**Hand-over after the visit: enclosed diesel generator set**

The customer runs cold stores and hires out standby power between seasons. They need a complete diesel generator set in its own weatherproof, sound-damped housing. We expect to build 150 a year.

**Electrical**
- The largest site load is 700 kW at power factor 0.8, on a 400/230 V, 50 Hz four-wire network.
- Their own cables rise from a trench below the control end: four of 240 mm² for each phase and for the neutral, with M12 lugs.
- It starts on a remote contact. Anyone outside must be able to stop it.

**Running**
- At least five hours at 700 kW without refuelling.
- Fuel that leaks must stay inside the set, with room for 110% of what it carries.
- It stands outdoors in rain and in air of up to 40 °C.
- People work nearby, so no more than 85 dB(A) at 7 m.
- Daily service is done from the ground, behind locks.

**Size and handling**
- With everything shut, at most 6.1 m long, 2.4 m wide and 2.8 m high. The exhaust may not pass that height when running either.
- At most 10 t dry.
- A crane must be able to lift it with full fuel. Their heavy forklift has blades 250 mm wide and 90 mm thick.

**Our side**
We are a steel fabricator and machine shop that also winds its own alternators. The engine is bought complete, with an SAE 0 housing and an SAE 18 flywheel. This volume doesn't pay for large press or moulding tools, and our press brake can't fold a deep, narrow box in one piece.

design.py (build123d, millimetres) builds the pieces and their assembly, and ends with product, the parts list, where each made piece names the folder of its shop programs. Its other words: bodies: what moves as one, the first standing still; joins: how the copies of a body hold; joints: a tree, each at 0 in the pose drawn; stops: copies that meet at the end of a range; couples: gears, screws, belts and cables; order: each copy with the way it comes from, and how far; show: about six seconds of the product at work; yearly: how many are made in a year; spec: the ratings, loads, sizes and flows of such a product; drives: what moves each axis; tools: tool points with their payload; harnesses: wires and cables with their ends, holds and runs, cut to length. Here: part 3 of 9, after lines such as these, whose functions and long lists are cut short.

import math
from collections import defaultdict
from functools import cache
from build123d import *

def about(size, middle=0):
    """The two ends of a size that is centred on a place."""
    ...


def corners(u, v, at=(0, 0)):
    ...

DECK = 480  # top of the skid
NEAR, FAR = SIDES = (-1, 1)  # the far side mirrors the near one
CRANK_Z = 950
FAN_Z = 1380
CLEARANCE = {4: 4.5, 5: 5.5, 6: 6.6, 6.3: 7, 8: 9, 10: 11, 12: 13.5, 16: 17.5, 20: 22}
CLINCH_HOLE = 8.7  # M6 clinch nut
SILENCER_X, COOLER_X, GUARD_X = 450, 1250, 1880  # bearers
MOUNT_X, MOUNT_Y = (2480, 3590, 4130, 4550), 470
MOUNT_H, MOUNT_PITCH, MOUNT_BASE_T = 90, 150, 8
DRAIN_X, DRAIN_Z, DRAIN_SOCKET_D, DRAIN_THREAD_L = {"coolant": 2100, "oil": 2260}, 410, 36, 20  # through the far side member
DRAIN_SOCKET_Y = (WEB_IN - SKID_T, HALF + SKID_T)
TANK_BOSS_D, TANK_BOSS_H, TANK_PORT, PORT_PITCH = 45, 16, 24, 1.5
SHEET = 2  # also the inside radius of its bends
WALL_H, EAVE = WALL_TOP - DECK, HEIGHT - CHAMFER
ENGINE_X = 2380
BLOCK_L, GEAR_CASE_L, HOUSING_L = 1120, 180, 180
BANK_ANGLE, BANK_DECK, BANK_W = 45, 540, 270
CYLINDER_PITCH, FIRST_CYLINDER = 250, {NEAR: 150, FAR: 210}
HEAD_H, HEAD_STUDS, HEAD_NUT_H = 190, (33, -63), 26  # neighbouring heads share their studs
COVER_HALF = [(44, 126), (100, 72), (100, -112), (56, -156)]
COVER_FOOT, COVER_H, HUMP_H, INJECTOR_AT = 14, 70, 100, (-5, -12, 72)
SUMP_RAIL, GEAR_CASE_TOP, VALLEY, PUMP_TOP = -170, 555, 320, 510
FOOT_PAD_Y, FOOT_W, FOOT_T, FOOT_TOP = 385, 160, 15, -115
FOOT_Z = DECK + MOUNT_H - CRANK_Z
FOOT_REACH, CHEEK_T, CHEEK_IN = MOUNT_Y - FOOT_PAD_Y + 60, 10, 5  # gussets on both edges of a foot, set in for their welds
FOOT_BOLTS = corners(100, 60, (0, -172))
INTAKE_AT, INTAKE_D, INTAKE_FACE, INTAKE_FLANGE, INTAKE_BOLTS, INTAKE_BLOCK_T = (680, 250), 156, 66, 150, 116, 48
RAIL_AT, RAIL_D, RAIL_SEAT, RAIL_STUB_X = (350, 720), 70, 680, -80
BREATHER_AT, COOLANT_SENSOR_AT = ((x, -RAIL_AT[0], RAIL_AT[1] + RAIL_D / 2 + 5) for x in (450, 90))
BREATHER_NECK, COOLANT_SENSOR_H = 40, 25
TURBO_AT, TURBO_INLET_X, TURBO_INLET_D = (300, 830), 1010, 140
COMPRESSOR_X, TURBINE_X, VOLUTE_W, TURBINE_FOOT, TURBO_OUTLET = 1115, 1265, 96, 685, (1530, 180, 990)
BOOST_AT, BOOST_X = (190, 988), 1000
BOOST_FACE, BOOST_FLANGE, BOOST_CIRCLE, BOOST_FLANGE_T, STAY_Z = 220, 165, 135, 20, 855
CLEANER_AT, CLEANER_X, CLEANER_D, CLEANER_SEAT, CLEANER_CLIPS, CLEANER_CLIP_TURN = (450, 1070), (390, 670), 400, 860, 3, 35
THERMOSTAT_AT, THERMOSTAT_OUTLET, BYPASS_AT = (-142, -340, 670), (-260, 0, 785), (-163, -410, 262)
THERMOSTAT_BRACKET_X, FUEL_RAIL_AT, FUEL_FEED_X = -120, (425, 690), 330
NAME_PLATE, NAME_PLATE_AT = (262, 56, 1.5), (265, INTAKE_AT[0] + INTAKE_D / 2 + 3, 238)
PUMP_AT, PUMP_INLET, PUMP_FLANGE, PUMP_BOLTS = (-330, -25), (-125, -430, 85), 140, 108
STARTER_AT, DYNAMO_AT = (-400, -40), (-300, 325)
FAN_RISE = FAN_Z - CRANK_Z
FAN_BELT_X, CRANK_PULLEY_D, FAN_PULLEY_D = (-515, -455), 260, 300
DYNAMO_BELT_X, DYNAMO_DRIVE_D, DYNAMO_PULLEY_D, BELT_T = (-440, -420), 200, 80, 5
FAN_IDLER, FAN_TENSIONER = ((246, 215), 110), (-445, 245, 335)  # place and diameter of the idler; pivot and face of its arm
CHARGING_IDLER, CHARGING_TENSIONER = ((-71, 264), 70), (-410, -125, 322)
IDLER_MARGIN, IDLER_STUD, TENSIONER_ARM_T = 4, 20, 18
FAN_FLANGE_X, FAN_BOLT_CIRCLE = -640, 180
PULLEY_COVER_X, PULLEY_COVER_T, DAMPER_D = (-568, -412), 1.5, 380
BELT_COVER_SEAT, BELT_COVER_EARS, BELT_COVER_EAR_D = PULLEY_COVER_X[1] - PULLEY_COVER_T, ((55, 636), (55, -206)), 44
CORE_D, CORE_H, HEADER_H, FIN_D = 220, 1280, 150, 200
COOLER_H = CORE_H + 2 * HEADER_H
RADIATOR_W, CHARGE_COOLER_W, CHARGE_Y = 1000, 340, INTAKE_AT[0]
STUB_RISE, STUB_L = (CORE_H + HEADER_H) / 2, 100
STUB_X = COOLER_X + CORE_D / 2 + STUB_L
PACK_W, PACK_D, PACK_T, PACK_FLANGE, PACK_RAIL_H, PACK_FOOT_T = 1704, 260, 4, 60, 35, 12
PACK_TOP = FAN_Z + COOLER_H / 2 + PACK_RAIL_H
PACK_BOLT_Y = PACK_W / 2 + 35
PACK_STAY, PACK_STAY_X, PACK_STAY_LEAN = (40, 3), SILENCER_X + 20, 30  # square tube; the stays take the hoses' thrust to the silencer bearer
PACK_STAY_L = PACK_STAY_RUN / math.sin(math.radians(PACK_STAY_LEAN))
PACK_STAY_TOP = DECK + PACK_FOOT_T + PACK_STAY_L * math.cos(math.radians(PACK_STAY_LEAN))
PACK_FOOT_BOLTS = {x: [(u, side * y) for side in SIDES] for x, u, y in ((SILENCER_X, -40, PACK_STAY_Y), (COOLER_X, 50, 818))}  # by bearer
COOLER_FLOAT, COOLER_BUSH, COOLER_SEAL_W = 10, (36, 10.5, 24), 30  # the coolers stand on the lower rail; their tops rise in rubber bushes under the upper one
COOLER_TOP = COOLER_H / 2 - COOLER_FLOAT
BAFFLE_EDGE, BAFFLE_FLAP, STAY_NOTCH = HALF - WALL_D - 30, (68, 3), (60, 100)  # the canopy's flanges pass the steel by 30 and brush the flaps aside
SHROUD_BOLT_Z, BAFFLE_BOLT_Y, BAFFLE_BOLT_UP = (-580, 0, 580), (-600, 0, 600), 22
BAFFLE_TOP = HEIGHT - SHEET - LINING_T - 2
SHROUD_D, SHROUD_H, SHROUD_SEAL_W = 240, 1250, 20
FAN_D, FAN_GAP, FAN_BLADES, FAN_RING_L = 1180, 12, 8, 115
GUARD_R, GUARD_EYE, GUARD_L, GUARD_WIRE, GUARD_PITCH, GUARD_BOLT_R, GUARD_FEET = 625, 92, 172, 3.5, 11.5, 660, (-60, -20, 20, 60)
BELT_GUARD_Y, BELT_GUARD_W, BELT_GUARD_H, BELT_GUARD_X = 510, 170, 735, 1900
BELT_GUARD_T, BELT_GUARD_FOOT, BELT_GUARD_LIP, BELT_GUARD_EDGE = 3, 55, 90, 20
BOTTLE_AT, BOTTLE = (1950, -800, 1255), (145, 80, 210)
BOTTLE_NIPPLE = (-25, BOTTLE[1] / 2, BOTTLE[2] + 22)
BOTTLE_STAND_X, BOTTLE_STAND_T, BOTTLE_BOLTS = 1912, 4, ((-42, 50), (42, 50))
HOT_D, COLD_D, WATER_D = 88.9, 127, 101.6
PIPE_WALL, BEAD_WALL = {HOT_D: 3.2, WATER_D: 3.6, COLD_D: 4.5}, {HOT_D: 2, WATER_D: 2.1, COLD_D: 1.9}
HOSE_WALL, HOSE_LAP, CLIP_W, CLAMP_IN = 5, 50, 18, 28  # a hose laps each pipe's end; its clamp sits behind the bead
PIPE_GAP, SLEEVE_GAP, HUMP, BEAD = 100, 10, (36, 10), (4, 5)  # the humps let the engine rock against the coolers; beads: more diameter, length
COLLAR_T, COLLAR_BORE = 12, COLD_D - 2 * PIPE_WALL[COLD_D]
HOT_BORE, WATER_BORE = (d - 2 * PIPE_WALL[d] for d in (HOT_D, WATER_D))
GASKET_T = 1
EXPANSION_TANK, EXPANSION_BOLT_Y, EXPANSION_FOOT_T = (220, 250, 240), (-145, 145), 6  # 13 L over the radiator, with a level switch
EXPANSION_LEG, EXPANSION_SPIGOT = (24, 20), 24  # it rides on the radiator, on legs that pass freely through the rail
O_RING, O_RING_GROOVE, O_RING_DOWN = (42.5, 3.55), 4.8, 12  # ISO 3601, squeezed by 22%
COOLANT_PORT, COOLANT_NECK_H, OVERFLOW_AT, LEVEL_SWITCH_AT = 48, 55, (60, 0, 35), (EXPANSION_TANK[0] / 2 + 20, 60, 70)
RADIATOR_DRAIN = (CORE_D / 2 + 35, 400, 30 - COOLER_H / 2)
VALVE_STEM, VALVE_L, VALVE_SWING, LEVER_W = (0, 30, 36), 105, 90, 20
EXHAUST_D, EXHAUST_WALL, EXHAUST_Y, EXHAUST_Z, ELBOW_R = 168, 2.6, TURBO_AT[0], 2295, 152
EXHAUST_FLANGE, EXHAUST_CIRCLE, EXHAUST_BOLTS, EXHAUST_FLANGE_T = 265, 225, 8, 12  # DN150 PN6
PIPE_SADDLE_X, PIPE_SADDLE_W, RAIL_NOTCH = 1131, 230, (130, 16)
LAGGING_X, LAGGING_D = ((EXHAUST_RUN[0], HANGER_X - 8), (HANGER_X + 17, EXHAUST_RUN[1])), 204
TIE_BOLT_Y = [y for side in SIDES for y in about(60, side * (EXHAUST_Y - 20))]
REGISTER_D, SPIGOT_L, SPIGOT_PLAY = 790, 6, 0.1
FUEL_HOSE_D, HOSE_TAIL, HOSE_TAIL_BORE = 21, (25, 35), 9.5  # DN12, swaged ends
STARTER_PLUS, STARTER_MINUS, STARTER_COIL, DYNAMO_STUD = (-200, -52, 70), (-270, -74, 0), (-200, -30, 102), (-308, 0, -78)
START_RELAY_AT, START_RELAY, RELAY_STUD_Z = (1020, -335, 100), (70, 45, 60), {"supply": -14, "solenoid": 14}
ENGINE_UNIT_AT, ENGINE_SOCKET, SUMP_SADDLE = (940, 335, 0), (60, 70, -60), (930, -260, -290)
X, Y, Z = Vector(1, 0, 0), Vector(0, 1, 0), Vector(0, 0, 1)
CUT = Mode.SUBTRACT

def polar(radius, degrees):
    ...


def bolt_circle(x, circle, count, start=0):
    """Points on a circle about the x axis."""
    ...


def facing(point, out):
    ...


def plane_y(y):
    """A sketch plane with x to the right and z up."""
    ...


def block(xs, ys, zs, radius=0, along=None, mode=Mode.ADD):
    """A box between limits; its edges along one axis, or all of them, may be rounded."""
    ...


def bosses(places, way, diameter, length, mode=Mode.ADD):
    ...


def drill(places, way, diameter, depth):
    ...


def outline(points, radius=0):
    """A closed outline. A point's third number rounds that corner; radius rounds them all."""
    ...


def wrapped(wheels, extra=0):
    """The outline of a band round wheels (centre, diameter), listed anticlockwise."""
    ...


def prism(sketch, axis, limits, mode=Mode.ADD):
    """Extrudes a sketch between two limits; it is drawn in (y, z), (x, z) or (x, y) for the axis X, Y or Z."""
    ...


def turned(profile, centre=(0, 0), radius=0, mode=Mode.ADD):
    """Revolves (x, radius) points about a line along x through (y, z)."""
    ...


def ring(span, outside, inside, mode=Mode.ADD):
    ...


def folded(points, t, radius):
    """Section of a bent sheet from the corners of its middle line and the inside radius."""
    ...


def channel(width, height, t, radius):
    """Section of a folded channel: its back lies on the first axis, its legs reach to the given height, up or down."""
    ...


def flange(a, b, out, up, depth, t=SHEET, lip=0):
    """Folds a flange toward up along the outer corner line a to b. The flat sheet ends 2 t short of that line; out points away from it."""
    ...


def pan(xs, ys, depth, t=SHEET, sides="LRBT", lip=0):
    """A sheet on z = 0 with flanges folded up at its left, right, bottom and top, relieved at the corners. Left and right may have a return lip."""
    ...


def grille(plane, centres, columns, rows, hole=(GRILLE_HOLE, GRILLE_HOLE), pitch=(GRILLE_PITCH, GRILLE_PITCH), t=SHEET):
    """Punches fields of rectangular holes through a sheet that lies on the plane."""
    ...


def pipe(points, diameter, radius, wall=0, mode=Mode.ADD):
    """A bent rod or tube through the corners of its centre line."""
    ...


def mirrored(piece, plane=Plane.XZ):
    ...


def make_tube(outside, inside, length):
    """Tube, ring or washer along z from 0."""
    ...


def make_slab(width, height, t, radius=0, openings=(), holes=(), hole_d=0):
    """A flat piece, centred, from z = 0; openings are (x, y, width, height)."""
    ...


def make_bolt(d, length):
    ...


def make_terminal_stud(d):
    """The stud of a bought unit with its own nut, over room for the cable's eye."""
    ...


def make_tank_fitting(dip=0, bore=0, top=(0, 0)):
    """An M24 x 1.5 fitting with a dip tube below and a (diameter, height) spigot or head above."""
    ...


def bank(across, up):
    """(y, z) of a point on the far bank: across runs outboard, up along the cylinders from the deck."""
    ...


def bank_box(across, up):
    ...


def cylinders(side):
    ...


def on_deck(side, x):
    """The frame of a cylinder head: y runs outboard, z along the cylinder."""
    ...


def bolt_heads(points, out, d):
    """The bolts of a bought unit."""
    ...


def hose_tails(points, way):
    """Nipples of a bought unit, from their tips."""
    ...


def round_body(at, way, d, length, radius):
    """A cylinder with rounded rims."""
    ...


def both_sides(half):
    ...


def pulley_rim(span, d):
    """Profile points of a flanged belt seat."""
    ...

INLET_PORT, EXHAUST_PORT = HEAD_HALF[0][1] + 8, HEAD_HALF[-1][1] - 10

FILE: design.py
def make_rocker_cover():
    """The injector and its clamp lie in a slanting trough between the flat and the hump."""
    (x, y, top), floor = INJECTOR_AT, COVER_H - 26
    flat = outline(both_sides([(u - 11, v - math.copysign(8, v)) for u, v in COVER_HALF]), 24)
    hump = outline([(86, 52), (86, -100), (42, -145), (-42, -145), (-86, -100), (-86, -62), (-20, -50)], 20)
    trough = Pos(x, y, floor) * Rot(0, 0, 50)
    with BuildPart() as cover:
        prism(outline(both_sides(COVER_HALF), 14), Z, (0, COVER_FOOT))
        for sketch, height, radius in ((flat, COVER_H, 10), (hump, HUMP_H, 16)):
            body = extrude(sketch, height, dir=Z, mode=Mode.PRIVATE).solid()
            add(body.fillet(radius, body.edges().group_by(Axis.Z)[-1]))
        with Locations(trough):
            block((-26, 140), about(48), (0, HUMP_H), 23, Axis.Z, CUT)
            block((0, 70), about(24), (0, 12), 11, Axis.Z)
            bolt_heads([(42, 0, 12)], Z, 10)
        bosses([INJECTOR_AT], -Z, 30, top - floor)
        screws = [(u, v, 0) for u, v in both_sides([(84, 68), (70, -126)])]
        bosses(screws, Z, 22, 30)
        bolt_heads([Vector(at) + Z * 30 for at in screws], Z, 8)
    return cover.part


def make_fuel_lines():
    """The pump feeds a rail on each bank, and the rail each injector; the leak-off line arches from injector to injector."""
    (u, v, seat), (rail_y, rail_z), over = INJECTOR_AT, FUEL_RAIL_AT, HUMP_H + 14
    with BuildPart() as lines:
        block(about(40, FUEL_FEED_X), about(100), (PUMP_TOP, PUMP_TOP + 30), 8, Axis.Z)
        for side in SIDES:
            xs = cylinders(side)
            bosses([(xs[0] - 50, side * rail_y, rail_z)], X, 26, xs[-1] - xs[0] + 100)
            pipe([(FUEL_FEED_X, side * y, z) for y, z in ((30, PUMP_TOP + 20), (30, rail_z + 85), (rail_y, rail_z + 85), (rail_y, rail_z))], 9, 25)
            for x in xs:
                cover = Plane(on_deck(side, x) * Pos(u, v, HEAD_H))
                bosses([cover.from_local_coords((0, 0, seat))], cover.z_dir, 22, 24)
                pipe([*map(cover.from_local_coords, ((0, 0, seat + 20), (0, 0, over), (25, -170, over))), (x + side * (u + 25), side * rail_y, rail_z)], 7, 14)
                if x != xs[-1 if side == NEAR else 0]:
                    arch = ((0, 0, seat + 12), (-45, -20, seat + 24), (-130, -20, over), (50 - CYLINDER_PITCH, 10, over), (-CYLINDER_PITCH, 0, seat + 18))
                    pipe([cover.from_local_coords(p) for p in arch], 8, 20)
    return lines.part


def make_intake_manifold(side):
    """Two halves, joined by a hose with two clips."""
    y, z = INTAKE_AT
    r, xs = INTAKE_D / 2, cylinders(side)
    joint, end, out = (xs[1] + xs[2]) / 2 - 20, xs[-1] + 110, Vector(0, *polar(1, BANK_ANGLE - 90))
    clipped = [(-85, r), (-85, r - 6), (-78, r - 6), (-78, r + 1), (-48, r + 1), (-48, r - 4)]
    with BuildPart() as manifold:
        turned([(INTAKE_FACE, 0), (INTAKE_FACE, r - 8), (INTAKE_FACE + 44, r - 8), (INTAKE_FACE + 52, r), *((joint + u, v) for u, v in both_sides(clipped)), (end - 25, r), (end, r - 25), (end, 0)], INTAKE_AT)
        block((INTAKE_FACE, INTAKE_FACE + 36), about(INTAKE_FLANGE, y), about(INTAKE_FLANGE, z), 14, Axis.X)
        for x in xs:
            with Locations(on_deck(FAR, x)):
                block(about(88), (INLET_PORT, 290), (55, 140), 16, Axis.Y)
                add(extrude(plane_y(INLET_PORT) * outline(both_sides([(40, 38), (72, 100), (40, 162)]), 12), 14, dir=Y, mode=Mode.PRIVATE))
            bolt_heads([(u, *bank(INLET_PORT + 14, 100)) for u in about(114, x)], out, 10)
        block(about(NAME_PLATE[0] + 8, NAME_PLATE_AT[0]), (y, NAME_PLATE_AT[1]), about(NAME_PLATE[1] + 8, NAME_PLATE_AT[2]), 6, Axis.Y)
        drill([(INTAKE_FACE, y, z)], X, COLLAR_BORE, end - INTAKE_FACE - 30)
        drill([(INTAKE_FACE, *at) for at in corners(INTAKE_BOLTS, INTAKE_BOLTS, INTAKE_AT)], X, 10, 24)
    return manifold.part if side == FAR else mirrored(manifold.part)


def make_exhaust_manifold(side):
    (y, z), xs = bank(-265, 70), cylinders(side)
    with BuildPart() as manifold:
        round_body((xs[0] - 70, y, z), X, 110, TURBINE_X + 145 - xs[0], 24)
        for x in xs:
            prism(bank_box((-265, EXHAUST_PORT), (30, 110)), X, about(84, x))
        bosses([(x + CYLINDER_PITCH / 2 + u, y, z) for x in xs[:-1] for u in (-16, -4, 8)], X, 122, 8)  # expansion bellows
        block(about(90, TURBINE_X), about(90, y), (z, TURBINE_FOOT), 12, Axis.Z)
        block(about(130, TURBINE_X + 5), about(130, y), (TURBINE_FOOT - 10, TURBINE_FOOT), 14, Axis.Z)
    return manifold.part if side == FAR else mirrored(manifold.part)


def exhaust_bolts(x, y, z):
    return [(x + u, y + v, z) for _, u, v in bolt_circle(0, EXHAUST_CIRCLE, EXHAUST_BOLTS, 180 / EXHAUST_BOLTS)]


@cache
def make_compressor():
    y, z = TURBO_AT
    with BuildPart() as compressor:
        round_body((COMPRESSOR_X - VOLUTE_W / 2, y - 10, z + 6), X, 268, VOLUTE_W, 40)
        turned([(TURBO_INLET_X, 0), (TURBO_INLET_X, TURBO_INLET_D / 2), (TURBO_INLET_X + 47, TURBO_INLET_D / 2), (COMPRESSOR_X - 40, 90), (COMPRESSOR_X - 40, 0)], TURBO_AT)
        pipe([(COMPRESSOR_X, y - 60, z), (COMPRESSOR_X, *BOOST_AT), (BOOST_X, *BOOST_AT)], HOT_D, 60)
        bosses([(BOOST_X, *BOOST_AT)], X, HOT_D + 24, 16)  # V-band clamp
        drill([(TURBO_INLET_X, y, z)], X, TURBO_INLET_D - 14, 70)
        drill([(BOOST_X, *BOOST_AT)], X, HOT_D - 12, 45)
    return compressor.part


@cache
def make_turbocharger():
    """Bearing housing with its oil feed and drain, turbine, and outlet elbow."""
    (y, z), (out_x, out_y, out_z) = TURBO_AT, TURBO_OUTLET
    back, front, middle = COMPRESSOR_X + VOLUTE_W / 2, TURBINE_X - VOLUTE_W / 2, (COMPRESSOR_X + TURBINE_X) / 2
    with BuildPart() as turbo:
        turned([(back, 0), (back, 85), (back + 12, 85), (back + 12, 55), (front - 12, 55), (front - 12, 85), (front + 10, 85), (front + 10, 0)], TURBO_AT)
        round_body((front, y - 8, z - 4), X, 250, VOLUTE_W, 40)
        block(about(84, TURBINE_X), about(100, y - 56), (TURBINE_FOOT, z - 50), 12, Axis.Z)
        block(about(130, TURBINE_X + 5), about(130, y - 56), (TURBINE_FOOT, TURBINE_FOOT + 12), 14, Axis.Z)
        pipe([(TURBINE_X, y, z), (out_x - 130, y, z), (out_x, out_y, z), (out_x, out_y, out_z - 10)], 160, 110)
        bosses([(TURBINE_X + VOLUTE_W / 2 - 6, y, z)], X, 186, 22)  # V-band clamp
        bosses([TURBO_OUTLET], -Z, EXHAUST_FLANGE, 20)
        pipe([(middle, y + 20, z), (middle, y + 40, 560), (middle, y + 10, 410), (BLOCK_L, y + 10, 410)], 22, 40)
        pipe([(middle, y, z), (middle, y, z + 100), (middle, y + 110, z + 100), (middle, y + 110, 300), (BLOCK_L, y + 110, 300)], 10, 30)
        drill(exhaust_bolts(*TURBO_OUTLET), -Z, 16, 20)
        drill([TURBO_OUTLET], -Z, 150, 40)
    return turbo.part


def boost_bolts(x, y, z):
    return [(x, y + u, z + v) for _, u, v in bolt_circle(x, BOOST_CIRCLE, 4, 45)]


def make_boost_pipes():
    """From both turbochargers forward to their flanges, with the stay that carries them."""
    (y, z), back = BOOST_AT, BOOST_FACE + BOOST_FLANGE_T
    faces = [(BOOST_FACE, side * y, z) for side in SIDES]
    with BuildPart() as pipes:
        bosses(faces, X, HOT_D, BOOST_X - BOOST_FACE)
        bosses(faces, X, BOOST_FLANGE, BOOST_FLANGE_T)
        for side in SIDES:
            prism(folded([(back + 3, z - 50), (back + 3, STAY_Z), (back - 80, STAY_Z)], 8, 10), Y, about(60, side * y))
        block((GEAR_CASE_L, back - 20), about(2 * y), about(8, STAY_Z))
        block((GEAR_CASE_L, back - 20), about(40), (PUMP_TOP, STAY_Z))
        drill(faces, X, HOT_BORE, BOOST_X - BOOST_FACE)
        drill([hole for face in faces for hole in boost_bolts(*face)], X, 10, BOOST_FLANGE_T)
    return pipes.part


def make_air_cleaner():
    """Wire clips hold its lid; the blockage indicator stands on its back."""
    (x0, x1), r = CLEANER_X, CLEANER_D / 2
    with BuildPart() as cleaner:
        turned([(x0, 0), (x0, r - 40), (x0 + 20, r), (x0 + 80, r), (x0 + 80, r + 5), (x0 + 100, r + 5), (x0 + 100, r), (x1 - 70, r), (x1 - 70, r + 3),
                (x1 - 45, r + 3), (x1 - 45, r), (x1 - 15, r), (x1, r - 25), (x1, TURBO_INLET_D / 2), (x1 + 50, TURBO_INLET_D / 2), (x1 + 50, 64), (x1 - 100, 64), (x1 - 100, 0)])
        block((x0 + 110, x1 - 80), about(140), (CLEANER_SEAT - CLEANER_AT[1], 20 - r))
        spokes((x1 - 30, x1), 30, (95, r - 32), 11, 120, 30, CUT)  # air inlets
        round_body((x1 - 10, 0, 130), X, 36, 60, 6)
    return cleaner.part


def make_cleaner_clip():
    """An over-centre loop from its lug on the lid over the cleaner's rim."""
    x, r = CLEANER_X[0] + 30, CLEANER_D / 2
    with BuildPart() as clip:
        block(about(16, x), about(28), (r - 2, r + 9), 3, Axis.Z)
        drill([(0, 0, 0)], X, CLEANER_D, CLEANER_X[1])
        pipe([(x + u, side * v, r + w) for side in SIDES for u, v, w in ((0, 9, 5), (25, 9, 16), (92, 14, 5))[::-side]], 5, 8)
    return clip.part


def make_cleaner_stand():
    span, (seat, _) = (CLEANER_X[0] + 110, CLEANER_X[1] - 80), CLEANER_AT
    post, sole = seat + CLEANER_D / 2 + 30, 745
    with BuildPart() as stand:
        prism(outline(both_sides([(60, VALLEY), (60, CLEANER_SEAT - 70), (seat + 75, CLEANER_SEAT - 30), (seat + 75, CLEANER_SEAT)])), X, (span[1] - 20, span[1]))
        block(span, about(2 * seat + 150), (CLEANER_SEAT - 12, CLEANER_SEAT))
        for side in SIDES:
            gap = FIRST_CYLINDER[side] + 1.5 * CYLINDER_PITCH  # between the second and third head
            leg = [bank(95, 0), bank(125, 0), bank(125, 310), bank(95, 340)]
            prism(outline([(side * y, z) for y, z in leg]), X, about(20, gap))
            strap = [(gap - 10, 510), (gap + 45, 510, 12), (gap + 45, 630), (span[1] + 45, sole), (gap + 10, sole), (gap + 15, 550), (gap - 10, 550)]
            prism(outline(strap), Y, (side * (post - 2), side * (post + 10)))
            bolt_heads([(gap + 30, side * (post + 10), z) for z in (527, 630)], side * Y, 12)
            block((span[0] + 10, span[1] + 50), (side * seat, side * (post + 30)), (sole, sole + 12), 15, Axis.Z)
            block((span[1] - 20, span[1]), (side * (seat + 15), side * (seat + 75)), (sole, CLEANER_SEAT - 10))
            block(about(48, span[1] + 8), about(40, side * post), (sole, CLEANER_AT[1] + 110), 6, Axis.Z)
    return stand.part


def make_intake_hose():
    """It steps down from the cleaner's axis to the compressor's."""
    step, start = math.dist(CLEANER_AT, TURBO_AT), CLEANER_X[1] + 5
    with BuildPart() as hose:
        pipe([(start, 0, 0), (start + 125, 0, 0), (TURBO_INLET_X - 80, step, 0), (TURBO_INLET_X + 45, step, 0)], TURBO_INLET_D + 2 * HOSE_WALL, 110, HOSE_WALL)
        for x, y in ((start + 14, 0), (TURBO_INLET_X + 14, step)):  # its clips
            add(facing((x, y, 0), X) * make_tube(TURBO_INLET_D + 2 * HOSE_WALL + 4, TURBO_INLET_D + HOSE_WALL, CLIP_W))
    return hose.part


def make_thermostat_housing():
    """Two thermostats under one lid, with both coolant rails and the bypass."""
    (rail_y, rail_z), (x, y, z) = RAIL_AT, THERMOSTAT_AT
    with BuildPart() as housing:
        block(about(164, x), about(112, y), (z, z + 12), 12, Axis.Z)
        prism(outline([(x + u, z + v) for u, v in both_sides([(68, 4), (106, 50), (106, 84)])], 16), Y, about(96, y))
        for u in about(108, x):
            round_body((u, y, z + 55), Z, 104, 60, 22)
            bosses([(u, y, z + 96)], Z, 116, 60)
        block(about(236, x), about(132, y), (z + 152, z + 168), 60, Axis.Z)
        block(about(226, x), about(120, y), (z + 154, z + 212), 26)
        block(about(8, x), about(136, y), (z + 135, z + 230), 12, Axis.X)
        for u in about(70, x):
            block(about(8, u), about(108, y), (z, z + 45))
        prism(outline([(x + u, z + v) for u, v in both_sides([(32, 72), (32, 100), (16, 146)])], 8), Y, (y, y - 62))
        bolt_heads([(u, y - 62, z + 86) for u in about(32, x)], -Y, 8)
        for side in SIDES:
            bosses([(x + 40, side * rail_y, rail_z)], X, RAIL_D, 980 - x)
            for at in cylinders(side):
                block(about(50, at + side * RAIL_STUB_X), about(50, side * rail_y), (RAIL_SEAT, rail_z), 8, Axis.Z)
        turned([(14 + u, v) for u, v in both_sides([(60, 0), (60, 43), (40, 43), (40, 40)])], (-rail_y, rail_z))  # hose and clips
        bosses([(-70, -rail_y, rail_z)], Y, RAIL_D - 10, 2 * rail_y)
        bosses([BREATHER_AT, COOLANT_SENSOR_AT], -Z, 30, 20)
        bosses([COOLANT_SENSOR_AT], Z, 18, COOLANT_SENSOR_H)
        bolt_heads([(u, side * rail_y, rail_z + RAIL_D / 2) for u in (156, 394, 640) for side in SIDES], Z, 12)  # vent plugs
        pipe([(x, y, THERMOSTAT_OUTLET[2]), (x, *THERMOSTAT_OUTLET[1:]), THERMOSTAT_OUTLET], WATER_D, 65)
        bosses([THERMOSTAT_OUTLET], X, WATER_D + BEAD[0], BEAD[1])
        foot = Vector(BYPASS_AT)
        pipe([(x - 70, y, 775), (-390, -360, 770), (-390, -400, 520), foot + Z * 120, foot], 52, 70)
        block(about(120, foot.X), about(64, foot.Y), (foot.Z, foot.Z + 12), 30, Axis.Z)
        bolt_heads([foot + (u, 0, 12) for u in about(90)], Z, 12)
        drill([THERMOSTAT_OUTLET], X, WATER_D - 12, 45)
    return housing.part


def make_thermostat_bracket():
    (_, y, top), x = THERMOSTAT_AT, THERMOSTAT_BRACKET_X
    with BuildPart() as bracket:
        block(about(124, x), (y - 20, y - 10), (GEAR_CASE_TOP + 4, top - 20), 8, Axis.Y)
        block(about(100, x), (y - 10, y + 70), (GEAR_CASE_TOP, top))
        bolt_heads([(u, y - 20, z) for u, z in corners(60, 48, (x - 6, GEAR_CASE_TOP + 48))], -Y, 12)
    return bracket.part


def make_dipstick():
    with BuildPart() as dipstick:
        bosses([(0, 0, 0)], Z, 20, 8)
        add(Solid.make_torus(16, 4, Plane((0, 0, 24), z_dir=Y)))
    return dipstick.part


def make_breather():
    with BuildPart() as breather:
        bosses([(0, 0, 45)], Z, 88, 60)
        fillet(breather.edges().filter_by(GeomType.CIRCLE), 20)
        block(about(BREATHER_NECK), about(BREATHER_NECK), (0, 45), 12, Axis.Z)
    return breather.part


def make_breather_pipe():
    """From the first rocker cover to the breather."""
    x, neck = FIRST_CYLINDER[NEAR] + 20, Vector(BREATHER_AT) + (-BREATHER_NECK / 2, 0, 22)
    start = [(x, -y, z) for y, z in (bank(-100, HEAD_H + HUMP_H + up) for up in (0, 25))]
    with BuildPart() as tube:
        pipe([*start, (360, -300, 895), tuple(neck - X * 28), tuple(neck)], 8, 12)
    return tube.part


def make_water_pump():
    """It draws from the radiator and the bypass, and feeds the block from under its volute."""
    (x, y, z), (axis_y, axis_z) = PUMP_INLET, PUMP_AT
    with BuildPart() as pump:
        round_body((-378, *PUMP_AT), X, 240, 68, 26)
        turned([(-320, 0), (-320, 100), (-298, 100), (-298, 92), (-268, 92), (-268, 100), (-256, 100), (-250, 70), (-215, 70), (-205, 42), (-GEAR_CASE_L, 42), (-GEAR_CASE_L, 0)], PUMP_AT)
        bolt_heads([Vector(at) + (0, *PUMP_AT) for at in bolt_circle(-256, 172, 6)], X, 10)
        pipe([(-344, axis_y - 80, axis_z), (-344, axis_y - 80, -195), (-300, -250, -195), (-290, -250, -100), (-GEAR_CASE_L, -250, -100)], 60, 40)
        block((-345, x + 50), about(100, y + 6), (z + 12, z + 70), 24)
        block((-365, -322), about(70, axis_y - 55), (axis_z + 50, z + 50), 16)
        bosses([BYPASS_AT], -Z, 58, BYPASS_AT[2] - z - 50)
        block(about(120, BYPASS_AT[0]), about(64, BYPASS_AT[1]), (BYPASS_AT[2] - 14, BYPASS_AT[2]), 30, Axis.Z)
        block(about(PUMP_FLANGE, x), about(PUMP_FLANGE, y), (z, z + 22), 12, Axis.Z)
        drill([PUMP_INLET], Z, WATER_D - 22, 50)
        drill([(u, v, z) for u, v in corners(PUMP_BOLTS, PUMP_BOLTS, (x, y))], Z, 10, 22)
    return pump.part


def make_filter(d, length):
    with BuildPart() as can:
        bosses([(0, 0, 0)], Z, d, length)
        fillet(can.edges().sort_by(Axis.Z)[-1], 14)
        bosses([(0, 0, 0)], Z, d + 4, 10)
    return can.part


def make_starter():
    with BuildPart() as starter:
        turned([(0, 0), (0, 72), (-18, 72), (-18, 58), (-80, 58), (-90, 68), (-300, 68), (-320, 50), (-320, 0)])
        bosses([(-30, -45, 80)], -X, 74, 170)  # solenoid
        bosses([STARTER_MINUS], Y, 26, 10)
        add([facing(at, out) * make_terminal_stud(d) for at, out, d in ((STARTER_PLUS, -X, 12), (STARTER_MINUS, -Y, 12), (STARTER_COIL, -X, 6))])
    return starter.part


def make_start_relay():
    """24 V, 150 A: its coil takes 0.5 A and its studs feed the starter's solenoid. y = 0 is its foot."""
    length, height, width = START_RELAY
    with BuildPart() as relay:
        block(about(length + 36), (-3, 0), about(24), 8, Axis.Y)
        block(about(length), (-height, 0), about(width), 12, Axis.Y)
        bolt_heads([(x, -3, 0) for x in about(length + 18)], -Y, 6)
        add([facing((0, -height, z), -Y) * make_terminal_stud(6) for z in RELAY_STUD_Z.values()])
    return relay.part


def make_engine_unit():
    offset, mouth, z = ENGINE_SOCKET
    with BuildPart() as unit:
        block(about(270), (0, 45), about(210), 10, Axis.Y)
        add([Solid.make_box(10, 12, 115, Plane((x - 5, 33, -25))) for x in range(-90, 91, 20)], mode=CUT)  # cooling fins
        bolt_heads([(x, 45, v) for x, v in corners(242, 182)], Y, 8)
        block(about(2 * offset + 90), (45, mouth), about(40, z), 5, Axis.Y)
        for x in spaced(3, offset):
            block(about(21, x), (mouth - 14, mouth), about(17, z), mode=CUT)  # Deutsch DT socket, 6 pins
            bosses([(x + u, mouth - 14, v) for u in (-4.5, 0, 4.5) for v in about(9, z)], Y, 1.6, 13)
    return unit.part


def make_dynamo():
    with BuildPart() as dynamo:
        turned([(-270, 0), (-270, 55), (-290, 74), (-325, 74), (-325, 70), (-350, 70), (-350, 74), (-390, 74), (-410, 45), (-414.8, 20), (-414.8, 10.05), (-340, 10.05), (-340, 0)])
        for span in ((-385, -359), (-318, -296)):
            spokes(span, 12, (64, 78), 12, 15, mode=CUT)
        bosses([DYNAMO_STUD], Z, 20, 8)
        add(facing(DYNAMO_STUD, -Z) * make_terminal_stud(8))
    return dynamo.part


def make_dynamo_pulley():
    with BuildPart() as pulley:
        turned([(DYNAMO_BELT_X[0] - 5, 0), *pulley_rim(DYNAMO_BELT_X, DYNAMO_PULLEY_D), (DYNAMO_BELT_X[1] + 5, 10), (-342, 10), (-342, 0)])
    return pulley.part


def make_fan_hub():
    with BuildPart() as hub:
        turned([(FAN_FLANGE_X, 0), (FAN_FLANGE_X, 110), (FAN_FLANGE_X + 24, 110), (FAN_FLANGE_X + 30, 70), (FAN_BELT_X[0] - 25, 70), (FAN_BELT_X[0] - 5, 110),
                *pulley_rim(FAN_BELT_X, FAN_PULLEY_D), (FAN_BELT_X[1] + 4.8, 70), (FAN_BELT_X[1] + 4.8, 30.05), (-592, 30.05), (-592, 0)])
        drill(bolt_circle(FAN_FLANGE_X, FAN_BOLT_CIRCLE, 6), X, 12, 30)
    return hub.part


def make_belt(span, drive_d, idler, at, driven_d):
    """An endless belt from the crank's pulley over the idler on its slack side to a pulley at (y, z)."""
    wheels = [((0, 0), drive_d), idler, (at, driven_d)]
    with BuildPart() as belt:
        prism(wrapped(wheels, BELT_T), X, span)
        prism(wrapped(wheels), X, span, CUT)
    return belt.part


def make_tensioner(span, idler, pivot):
    """The torsion spring in its case swings the idler outward against the belt; a half-inch drive in the arm swings it back."""
    (x, *axis), (at, d) = pivot, idler
    with BuildPart() as tensioner:
        bosses([pivot], X, 56, -GEAR_CASE_L - x)
        round_body((x + TENSIONER_ARM_T - 2, *axis), X, d / 2 + 40, 60, 5)
        prism(wrapped([(axis, 60), (at, 40)]), X, (x, x + TENSIONER_ARM_T))
        bosses([(x, *at)], -X, 32, x - span[1] - IDLER_MARGIN - 0.2)
        bosses([(x, *at)], -X, IDLER_STUD, x - span[0])
        block((x, x + 14), *(about(12.7, v) for v in axis), mode=CUT)
    return tensioner.part


def make_idler(span, idler):
    back, width = span[1] + IDLER_MARGIN, span[1] - span[0] + 2 * IDLER_MARGIN
    with BuildPart() as wheel:
        round_body((back, 0, 0), -X, idler[1], width, 2)
        drill([(back, 0, 0)], -X, IDLER_STUD + 0.1, width - IDLER_MARGIN + 0.5)
    return wheel.part


DAMPER_DRUM = DAMPER_D + 20
GUARDED_WHEELS = [((0, 0), DAMPER_DRUM), (FAN_IDLER[0], FAN_IDLER[1] + 60), (FAN_TENSIONER[1:], 120), ((0, FAN_RISE), DAMPER_DRUM), (DYNAMO_AT, DYNAMO_PULLEY_D + 44)]
BELT_COVER_BOLTS = [(BELT_COVER_SEAT, side * y, z) for side in SIDES for y, z in BELT_COVER_EARS]

def make_pulley_cover():
    """The back of the engine's own belt guard, with the drum round the damper."""
    back, t = PULLEY_COVER_X[1], PULLEY_COVER_T
    with BuildPart() as cover:
        prism(wrapped(GUARDED_WHEELS), X, (BELT_COVER_SEAT, back))
        bosses(BELT_COVER_BOLTS, X, BELT_COVER_EAR_D, t)
        bosses(BELT_COVER_BOLTS, X, 16, 9)  # weld nuts
        for inset, mode in ((0, Mode.ADD), (t, CUT)):
            bosses([(BELT_COVER_SEAT, 0, 0)], X, DAMPER_DRUM - 2 * (inset + 2), t - inset - GEAR_CASE_L - back, mode)
        for at, d in (((0, FAN_RISE), 130), (DYNAMO_AT, 76), (FAN_TENSIONER[1:], 100), (CHARGING_IDLER[0], 70)):
            drill([(back, *at)], -X, d, t)
        drill([(-GEAR_CASE_L, 0, 0)], -X, 200, t)
        drill(BELT_COVER_BOLTS, X, 8, 9)
    return cover.part


def make_belt_cover(side):
    """One half of the guard's front; it comes off sideways, past the fan's hub."""
    front, t = PULLEY_COVER_X[0], PULLEY_COVER_T
    with BuildPart() as cover:
        prism(wrapped(GUARDED_WHEELS), X, (front, BELT_COVER_SEAT))
        bosses(BELT_COVER_BOLTS, -X, BELT_COVER_EAR_D, t)
        prism(wrapped(GUARDED_WHEELS, -t), X, (front + t, BELT_COVER_SEAT), CUT)
        block(PULLEY_COVER_X, (side / 2, -side * DAMPER_DRUM), about(4 * DAMPER_DRUM), mode=CUT)
        drill([(front, 0, FAN_RISE)], X, 148, t)
        drill(BELT_COVER_BOLTS, -X, CLEARANCE[8], t)
        grille(Plane.YZ.offset(front), [(side * 70, FAN_RISE / 2)], 8, 5, (8, 40), (14, 48), t)
    return cover.part


def make_engine_foot():
    """y = 0 is the engine's pad, z = 0 the crank axis."""
    mid, reach = FOOT_T / 2, MOUNT_Y - FOOT_PAD_Y
    with BuildPart() as foot:
        prism(folded([(mid, FOOT_TOP), (mid, FOOT_Z + mid), (FOOT_REACH, FOOT_Z + mid)], FOOT_T, 2 * FOOT_T), X, about(FOOT_W))
        drill([(u, 0, z) for u, z in FOOT_BOLTS], Y, CLEARANCE[16], FOOT_T)
        drill([(0, reach, FOOT_Z)], Z, CLEARANCE[16], FOOT_T)
    return foot.part


def make_engine_gusset():
    """It lies against the edge of a foot, in that one's frame."""
    top, sole, toe = FOOT_TOP - CHEEK_IN, FOOT_Z + CHEEK_IN, FOOT_REACH - CHEEK_IN
    with BuildPart() as gusset:
        prism(outline([(CHEEK_IN, top), (CHEEK_IN, sole, 3 * FOOT_T - CHEEK_IN), (toe, sole), (toe, sole + 2 * CHEEK_T), (CHEEK_IN + 2 * CHEEK_T, top)]), X, about(CHEEK_T))
    return gusset.part


def make_mount():
    with BuildPart() as mount:
        with BuildSketch(Plane.XZ):
            Polygon((0, 0), (52, 0), (52, 14), (42, MOUNT_H - 34), (55, MOUNT_H - 34), (55, MOUNT_H - 8), (47, MOUNT_H), (0, MOUNT_H), align=None)
        revolve(axis=Axis.Z)
        block(about(120), about(MOUNT_PITCH + 40), (0, MOUNT_BASE_T), 25, Axis.Z)
        drill([(0, y, 0) for y in about(MOUNT_PITCH)], Z, CLEARANCE[12], MOUNT_BASE_T)
        drill([(0, 0, MOUNT_H)], -Z, 16, 35)
    return mount.part


# ================================================================ cooling
def cooler_bolts(width, middle=0):
    return about(width - 140, middle)


COOLER_BOLT_Y = [*cooler_bolts(RADIATOR_W), *(y for side in SIDES for y in cooler_bolts(CHARGE_COOLER_W, side * CHARGE_Y))]


def make_cooler(width, top, bottom, filler=False):
    """Brazed core between two tanks; top and bottom are (y, diameter) of its stubs."""
    with BuildPart() as cooler:
        block(about(FIN_D), about(width), about(CORE_H))
        for x in about(FIN_D - 4):
            add([Solid.make_box(4, 12, CORE_H, Plane((x - 2, y - 6, -CORE_H / 2))) for y in range(20 - width // 2, width // 2, 20)], mode=CUT)
        for z, end, (y, d) in ((STUB_RISE, COOLER_TOP, top), (-STUB_RISE, -COOLER_H / 2, bottom)):
            block(about(CORE_D), about(width), (math.copysign(CORE_H / 2, z), end), 8, Axis.Y)
            bosses([(CORE_D / 2, y, z)], X, d, STUB_L)
            bosses([(CORE_D / 2 + STUB_L, y, z)], -X, d + BEAD[0], BEAD[1])
            drill([(0, y, z)], X, d - 8, CORE_D / 2 + STUB_L)
            drill([(0, y, end) for y in cooler_bolts(width)], -Z * math.copysign(1, z), 10, 22)
        if filler:
            drill([(0, 0, COOLER_TOP)], -Z, COOLANT_PORT, 40)
            add(Solid.make_cone(COOLANT_PORT / 2 + 1.2, COOLANT_PORT / 2, 4, Plane((0, 0, COOLER_TOP), z_dir=-Z)), mode=CUT)  # lead-in for the O-ring
            drill([(0, y, COOLER_TOP) for y in EXPANSION_BOLT_Y], -Z, 10, 22)
            hose_tails([RADIATOR_DRAIN], -X)
    return cooler.part


def make_expansion_tank():
    """Its spigot seals in the radiator's top tank with an O-ring."""
    (length, width, height), leg = EXPANSION_TANK, EXPANSION_LEG[1]
    with BuildPart() as tank:
        block(about(length), about(width), (0, height), 20, Axis.Z)
        add(make_slab(80, width + 70, EXPANSION_FOOT_T, 10, holes=[(0, y) for y in EXPANSION_BOLT_Y], hole_d=CLEARANCE[10]))
        bosses([LEVEL_SWITCH_AT], -X, 27, 21)
        block(about(length - 4), about(width - 4), (2, height - 2), 18, Axis.Z, CUT)
        bosses([(0, y, 0) for y in EXPANSION_BOLT_Y], -Z, *EXPANSION_LEG)
        drill([(0, y, 0) for y in EXPANSION_BOLT_Y], -Z, CLEARANCE[10], leg)
        bosses([(0, 0, 0)], -Z, COOLANT_PORT - SPIGOT_PLAY, leg + EXPANSION_SPIGOT)
        add(Pos(0, 0, -leg - O_RING_DOWN - O_RING_GROOVE / 2) * make_tube(COOLANT_PORT, O_RING[0], O_RING_GROOVE), mode=CUT)
        bosses([(0, 0, height)], -Z, COOLANT_PORT + 16, 22)
        drill([(0, 0, 2)], -Z, COOLANT_PORT - 14, leg + EXPANSION_SPIGOT + 2)
        drill([(0, 0, height)], -Z, COOLANT_PORT, 22)
    return tank.part


def make_o_ring(bore, cord):
    with BuildPart() as seal:
        Torus((bore + cord) / 2, cord / 2)
    return seal.part


def make_coolant_filler():
    """Screwed neck with its pressure cap and overflow nipple."""
    r, top = COOLANT_PORT / 2, COOLANT_NECK_H
    with BuildPart() as filler:
        with BuildSketch(Plane.XZ):
            Polygon((0, -22), (r, -22), (r, 0), (32, 0), (32, top), (44, top), (44, top + 18), (36, top + 26), (0, top + 26), align=None)
        revolve(axis=Axis.Z)
        bosses([OVERFLOW_AT], -X, 10, OVERFLOW_AT[0])
    return filler.part


def make_pack_post():
    """y = 0 is its web's inner face, z = 0 the fan's axis."""
    with BuildPart() as post:
        prism(channel(PACK_D, PACK_FLANGE, PACK_T, PACK_T), Z, (DECK + PACK_FOOT_T - FAN_Z, PACK_TOP - FAN_Z))
        drill([(-PACK_D / 2, PACK_BOLT_Y - PACK_W / 2, z) for z in SHROUD_BOLT_Z], X, 8, PACK_D)
    return post.part


def make_pack_rail(top=False):
    with BuildPart() as rail:
        prism(channel(PACK_D, PACK_RAIL_H, PACK_T, PACK_T), Y, about(PACK_W))
        drill([(0, y, 0) for y in COOLER_BOLT_Y], Z, COOLER_BUSH[0] if top else CLEARANCE[10], PACK_T)
        if top:
            drill([(0, 0, 0)], Z, COOLANT_PORT + 20, PACK_T)
            drill([(0, y, 0) for y in EXPANSION_BOLT_Y], Z, EXPANSION_LEG[0] + 12, PACK_T)
            drill([(-PACK_D / 2, y, BAFFLE_BOLT_UP) for y in (*BAFFLE_BOLT_Y, *TIE_BOLT_Y)], X, 8, PACK_T)
            for side in SIDES:  # room for the exhaust's lagging
                block((0, PACK_D / 2), about(RAIL_NOTCH[0], side * pipe_y(COOLER_X + PACK_D / 2)), (PACK_RAIL_H - RAIL_NOTCH[1], PACK_RAIL_H), mode=CUT)
    return rail.part


def make_pack_foot():
    """The sole under a post and its stay, drawn as on the far side; the origin is under the middle of the post's web, half way through."""
    toe, heel, edge = SILENCER_X - COOLER_X - 75, PACK_D / 2 + 8, PACK_FLANGE + 8
    with BuildPart() as foot:
        prism(outline([(toe, -4), (-heel - 70, -4), (-heel, -75), (heel, -75), (heel, edge), (toe, edge)], 8), Z, about(PACK_FOOT_T))
        drill([(x + u - COOLER_X, y - PACK_W / 2, -PACK_FOOT_T / 2) for x, bolts in PACK_FOOT_BOLTS.items() for u, y in bolts if y > 0], Z, CLEARANCE[16] + 1, PACK_FOOT_T)
    return foot.part


def make_pack_stay():
    """Along z from the sole, mitred at both ends; it leans toward +x."""
    size, wall = PACK_STAY
    with BuildPart() as stay:
        block(about(size), about(size), (-size, PACK_STAY_L + size), 2 * wall, Axis.Z)
        block(about(size - 2 * wall), about(size - 2 * wall), (-size, PACK_STAY_L + size), wall, Axis.Z, CUT)
        split(bisect_by=Plane((0, 0, 0), z_dir=Z.rotate(Axis.Y, -PACK_STAY_LEAN)))
        split(bisect_by=Plane((0, 0, PACK_STAY_L), z_dir=-X.rotate(Axis.Y, -PACK_STAY_LEAN)))
    return stay.part


def make_side_baffle():
    """It is stitch-welded to a post, round the stay."""
    with BuildPart() as baffle:
        block(about(SHEET), (0, BAFFLE_EDGE - PACK_W / 2), (DECK + PACK_FOOT_T + 6 - FAN_Z, BAFFLE_TOP - FAN_Z))
        block(about(SHEET), (0, STAY_NOTCH[0]), about(STAY_NOTCH[1], round(PACK_STAY_TOP) - FAN_Z), mode=CUT)
    return baffle.part


def make_baffle_flap():
    """It closes the gap from a side baffle to the wall's lining."""
    return make_slab(BAFFLE_FLAP[0], WALL_H - 3 * SHEET, BAFFLE_FLAP[1])


def make_cross_baffle(height, pipes=False):
    """It closes the gap above or below the coolers; z = 0 is the rail's face toward them."""
    with BuildPart() as baffle:
        block((-SHEET, 0), about(PACK_W - 2), (0, height))
        drill([(0, y, BAFFLE_BOLT_UP) for y in BAFFLE_BOLT_Y], -X, CLEARANCE[8], SHEET)
        for side in SIDES if pipes else ():
            y, up, wide = side * pipe_y(COOLER_X - PACK_D / 2), EXHAUST_Z - FAN_Z - COOLER_H / 2, LAGGING_D + 8
            block((-SHEET, 0), about(wide, y), (0, up), mode=CUT)
            drill([(0, y, up)], -X, wide, SHEET)
    return baffle.part


def make_shroud():
    with BuildPart() as shroud:
        pan(about(PACK_W), about(SHROUD_H), SHROUD_D, lip=2 - PACK_FLANGE)
        drill([(0, 0, 0)], Z, FAN_D + 2 * FAN_GAP, SHEET)
        drill([(side * PACK_BOLT_Y, z, SHROUD_D) for side in SIDES for z in SHROUD_BOLT_Z], -Z, CLEARANCE[8], SHEET)
        drill([(*polar(side * GUARD_BOLT_R, a), 0) for side in SIDES for a in GUARD_FEET], Z, CLINCH_HOLE, SHEET)
    return shroud.part


def make_fan():
    """x = 0 is the face on the hub; it blows toward -x."""
    tip = math.sqrt((FAN_D / 2) ** 2 - 100 ** 2)
    sections = [Pos(-58, 0, r) * Rot(0, 0, pitch) * Wire.make_rect(8, chord) for r, chord, pitch in ((170, 150, 42), (tip, 210, 22))]
    with BuildPart() as fan:
        turned([(0, 40), (0, 190), (-115, 190), (-115, 165), (-10, 165), (-10, 40)])
        blade = Solid.make_loft(sections, ruled=True)
        add([blade.rotate(Axis.X, k * 360 / FAN_BLADES) for k in range(FAN_BLADES)])
        drill(bolt_circle(0, FAN_BOLT_CIRCLE, 6), -X, CLEARANCE[12], 10)
    return fan.part


def make_fan_guard():
    """One half, on the +y side; x = 0 is the shroud's face."""
    w, eye = GUARD_WIRE, GUARD_EYE
    hoops = [(GUARD_L, GUARD_R - k * GUARD_PITCH) for k in range(math.ceil((GUARD_R - eye) / GUARD_PITCH))]
    hoops += [(GUARD_L - k * GUARD_PITCH, GUARD_R) for k in range(1, math.ceil(GUARD_L / GUARD_PITCH))]
    spoke = [(0, GUARD_R), (GUARD_L, GUARD_R), (GUARD_L, eye), (GUARD_L + 8, eye), (GUARD_L + 8, GUARD_R + 8), (0, GUARD_R + 8)]
    with BuildPart() as guard:
        rod = Solid.extrude((Pos(0, 0, -4) * outline(spoke)).face(), Z * 8)
        foot = Solid.make_box(4, GUARD_BOLT_R + 14 - GUARD_R, 26, Plane((0, GUARD_R, -13)))
        wires = [Solid.revolve(Face.make_rect(w, w, Plane((x, r, 0))), 179.8, Axis.X).rotate(Axis.X, -89.9) for x, r in hoops]
        add([*(rod.rotate(Axis.X, a) for a in (-86, *GUARD_FEET, 86)), *(foot.rotate(Axis.X, a) for a in GUARD_FEET), *wires])
        drill([(0, *polar(GUARD_BOLT_R, a)) for a in GUARD_FEET], X, CLEARANCE[6], 4)
    return guard.part


BELT_GUARD_BOLTS = [(u, 32) for u in about(80)]
BOTTLE_STAND_BOLTS = [(0, -35), (0, -75)]
GUARD_BEARER_HOLES = [(BELT_GUARD_X - GUARD_X + u, side * (BELT_GUARD_Y + v)) for side in SIDES for u, v in BELT_GUARD_BOLTS]
GUARD_BEARER_HOLES += [(BOTTLE_STAND_X - GUARD_X + u, BOTTLE_AT[1] + v) for u, v in BOTTLE_STAND_BOLTS]


def make_belt_guard():
    """Its edges are folded inward for stiffness."""
    t, half = BELT_GUARD_T, BELT_GUARD_W / 2
    with BuildPart() as guard:
        prism(folded([(BELT_GUARD_FOOT, t / 2), (t / 2, t / 2), (t / 2, BELT_GUARD_H), (-BELT_GUARD_LIP, BELT_GUARD_H)], t, t), X, about(BELT_GUARD_W - 4 * t))
        for side in SIDES:
            flange((side * half, t, 3 * t), (side * half, t, BELT_GUARD_H - 3 * t), side * X, -Y, BELT_GUARD_EDGE, t)
        drill([(u, v, 0) for u, v in BELT_GUARD_BOLTS], Z, CLEARANCE[8], t)
        grille(plane_y(t), [(0, BELT_GUARD_H - 275)], 9, 12, (11, 36), (16, 42), t)
    return guard.part


def make_bottle():
    width, depth, height = BOTTLE
    with BuildPart() as bottle:
        block(about(width), (0, depth), (0, height), 20)
        bosses([(0, depth / 2, height)], Z, 44, 8)
        pipe([(0, depth / 2, height), (0, *BOTTLE_NIPPLE[1:]), BOTTLE_NIPPLE], 10, 8)
        drill([(u, 0, z) for u, z in BOTTLE_BOLTS], Y, 8, 16)
    return bottle.part


def make_bottle_stand():
    """y = 0 is the face that the bottle lies on."""
    t, seat, shift = BOTTLE_STAND_T, BOTTLE_AT[2] - DECK, BOTTLE_AT[0] - BOTTLE_STAND_X
    with BuildPart() as stand:
        prism(folded([(-95, t / 2), (-t / 2, t / 2), (-t / 2, seat + 75)], t, t), X, about(50))
        block((0, shift + 60), (-t, 0), (seat - 35, seat - 2))
        block((shift + 32, shift + 60), (-t, 0), (seat - 35, seat + 75))
        drill([(shift + u, 0, seat + z) for u, z in BOTTLE_BOLTS], -Y, CLEARANCE[8], t)
        drill([(u, v, 0) for u, v in BOTTLE_STAND_BOLTS], Z, CLEARANCE[8], t)
    return stand.part


def on_engine(x, y, z):
    return Vector(ENGINE_X + x, y, CRANK_Z + z)


PIPE_X = STUB_X + PIPE_GAP
HIGH_STUB, LOW_STUB = FAN_Z + STUB_RISE, FAN_Z - STUB_RISE
HOT_ROUTE = [(PIPE_X, CHARGE_Y, HIGH_STUB), (1740, CHARGE_Y, HIGH_STUB), on_engine(-175, 355, HIGH_STUB - CRANK_Z), on_engine(-45, *BOOST_AT), on_engine(BOOST_FACE - GASKET_T - COLLAR_T, *BOOST_AT)]
COLD_ROUTE = [(PIPE_X, CHARGE_Y, LOW_STUB), (1830, CHARGE_Y, LOW_STUB), on_engine(-290, *INTAKE_AT), on_engine(INTAKE_FACE - INTAKE_BLOCK_T - GASKET_T - COLLAR_T, *INTAKE_AT)]
TOP_ROUTE = [(PIPE_X, 0, HIGH_STUB), (1836, 0, HIGH_STUB), on_engine(THERMOSTAT_OUTLET[0] - 172, *THERMOSTAT_OUTLET[1:]), on_engine(*THERMOSTAT_OUTLET) - X * SLEEVE_GAP]
BOTTOM_ROUTE = [(PIPE_X, PUMP_INLET[1], LOW_STUB), (ENGINE_X + PUMP_INLET[0], PUMP_INLET[1], LOW_STUB), on_engine(*PUMP_INLET) - Z * (GASKET_T + COLLAR_T)]


def pipe_radius(d):
    return round(1.5 * d)


@cache
def make_pipe(name):
    """A mandrel-bent pipe; its origin is its end at the cooler."""
    route, d = {"hot": (HOT_ROUTE, HOT_D), "cold": (COLD_ROUTE, COLD_D), "top": (TOP_ROUTE, WATER_D), "bottom": (BOTTOM_ROUTE, WATER_D)}[name]
    with BuildPart() as tube:
        pipe([Vector(p) - Vector(route[0]) for p in route], d, pipe_radius(d), PIPE_WALL[d])
    return tube.part


def make_bead(d):
    """A ring welded onto a pipe's end keeps the hose from blowing off."""
    outside = round(d + BEAD[0])
    return make_tube(outside, outside - 2 * BEAD_WALL[d], BEAD[1])


def make_hose(d, gap=PIPE_GAP):
    """It is stretched over two beaded ends and bridges their gap, with as many humps as there is room for. Their flanks are cones"""
    (width, height), r = HUMP, d / 2
    humps = [(x + u, r + v) for x in spaced(gap // (width + 10), width + 10) for u, v in both_sides([(-width / 2, 0), (-width / 6, height)])]
    outside = [(gap / 2 + HOSE_LAP, r + HOSE_WALL), *((x, v + HOSE_WALL) for x, v in reversed(humps)), (-gap / 2 - HOSE_LAP, r + HOSE_WALL)]
    with BuildPart() as hose:
        turned([(-gap / 2 - HOSE_LAP, r), *humps, (gap / 2 + HOSE_LAP, r), *outside])
    return hose.part


def make_hose_clamp(d):
    bore = d + 2 * HOSE_WALL
    with BuildPart() as clamp:
        ring(about(CLIP_W), bore + 1.6, bore)
        bosses([(-CLIP_W / 2, bore / 2 + 4, z) for z in about(30)], X, 12, CLIP_W)  # trunnions
        add(Pos(0, bore / 2 + 6, 20) * make_bolt(6, 48))
        drill([(-CLIP_W / 2, 0, 0)], X, bore, CLIP_W)
    return clamp.part


def make_charge_flange(t=COLLAR_T):
    """The flange of a hot pipe, or its gasket; x = 0 is the face toward the engine."""
    with BuildPart() as plate:
        ring((-t, 0), BOOST_FLANGE, HOT_BORE)
        drill(boost_bolts(0, 0, 0), -X, CLEARANCE[10], t)
    return plate.part


def make_square_flange(side, bolts, bore, t):
    """A flange or its gasket, from z = 0."""
    with BuildPart() as plate:
        add(make_slab(side, side, t, 14, holes=corners(bolts, bolts), hole_d=CLEARANCE[10]))
        drill([(0, 0, 0)], Z, bore, t)
    return plate.part


def make_intake_flange(t):
    """A cold pipe's collar, its gasket, or the engine's block behind them."""
    return make_square_flange(INTAKE_FLANGE, INTAKE_BOLTS, COLLAR_BORE, t)


# ================================================================ service side
def make_drain_socket():
    """Tapped at both ends: for the valve inside and the plug outside."""
    length = DRAIN_SOCKET_Y[1] - DRAIN_SOCKET_Y[0]
    with BuildPart() as socket:
        add(make_tube(DRAIN_SOCKET_D, TANK_PORT - PORT_PITCH, length))
        for z, way in ((0, Z), (length, -Z)):
            drill([(0, 0, z)], way, TANK_PORT, DRAIN_THREAD_L)
    return socket.part


def make_drain_valve():
    """From its thread along z to its hose tail; two lugs stop the lever."""
    (_, top, middle), edge = VALVE_STEM, LEVER_W / 2
    with BuildPart() as valve:
        add(make_tank_fitting(top=(HOSE_TAIL[0], VALVE_L - 12)))
        round_body((0, 0, 10), Z, 42, 2 * middle - 14, 6)
        block(about(36), (0, top - 0.2), about(40, middle), 4, Axis.Y)
        bosses([(0, 0, middle)], Y, 10, top + 4)
        bolt_heads([(0, top + 3.2, middle)], Y, 10)
        block((-17, -edge), (0, top + 3), (middle - edge - 6, middle - edge))
        block((edge, edge + 6), (0, top + 3), (middle + edge, middle + 17))
    return valve.part


def make_valve_lever():
    """It lies across the pipe: shut."""
    _, seat, middle = VALVE_STEM
    with BuildPart() as lever:
        with BuildSketch(plane_y(seat)):
            with Locations((-45, middle)):
                SlotCenterToCenter(90, LEVER_W)
        extrude(amount=3, dir=Y)
        drill([VALVE_STEM], Y, 10.1, 3)
    return lever.part
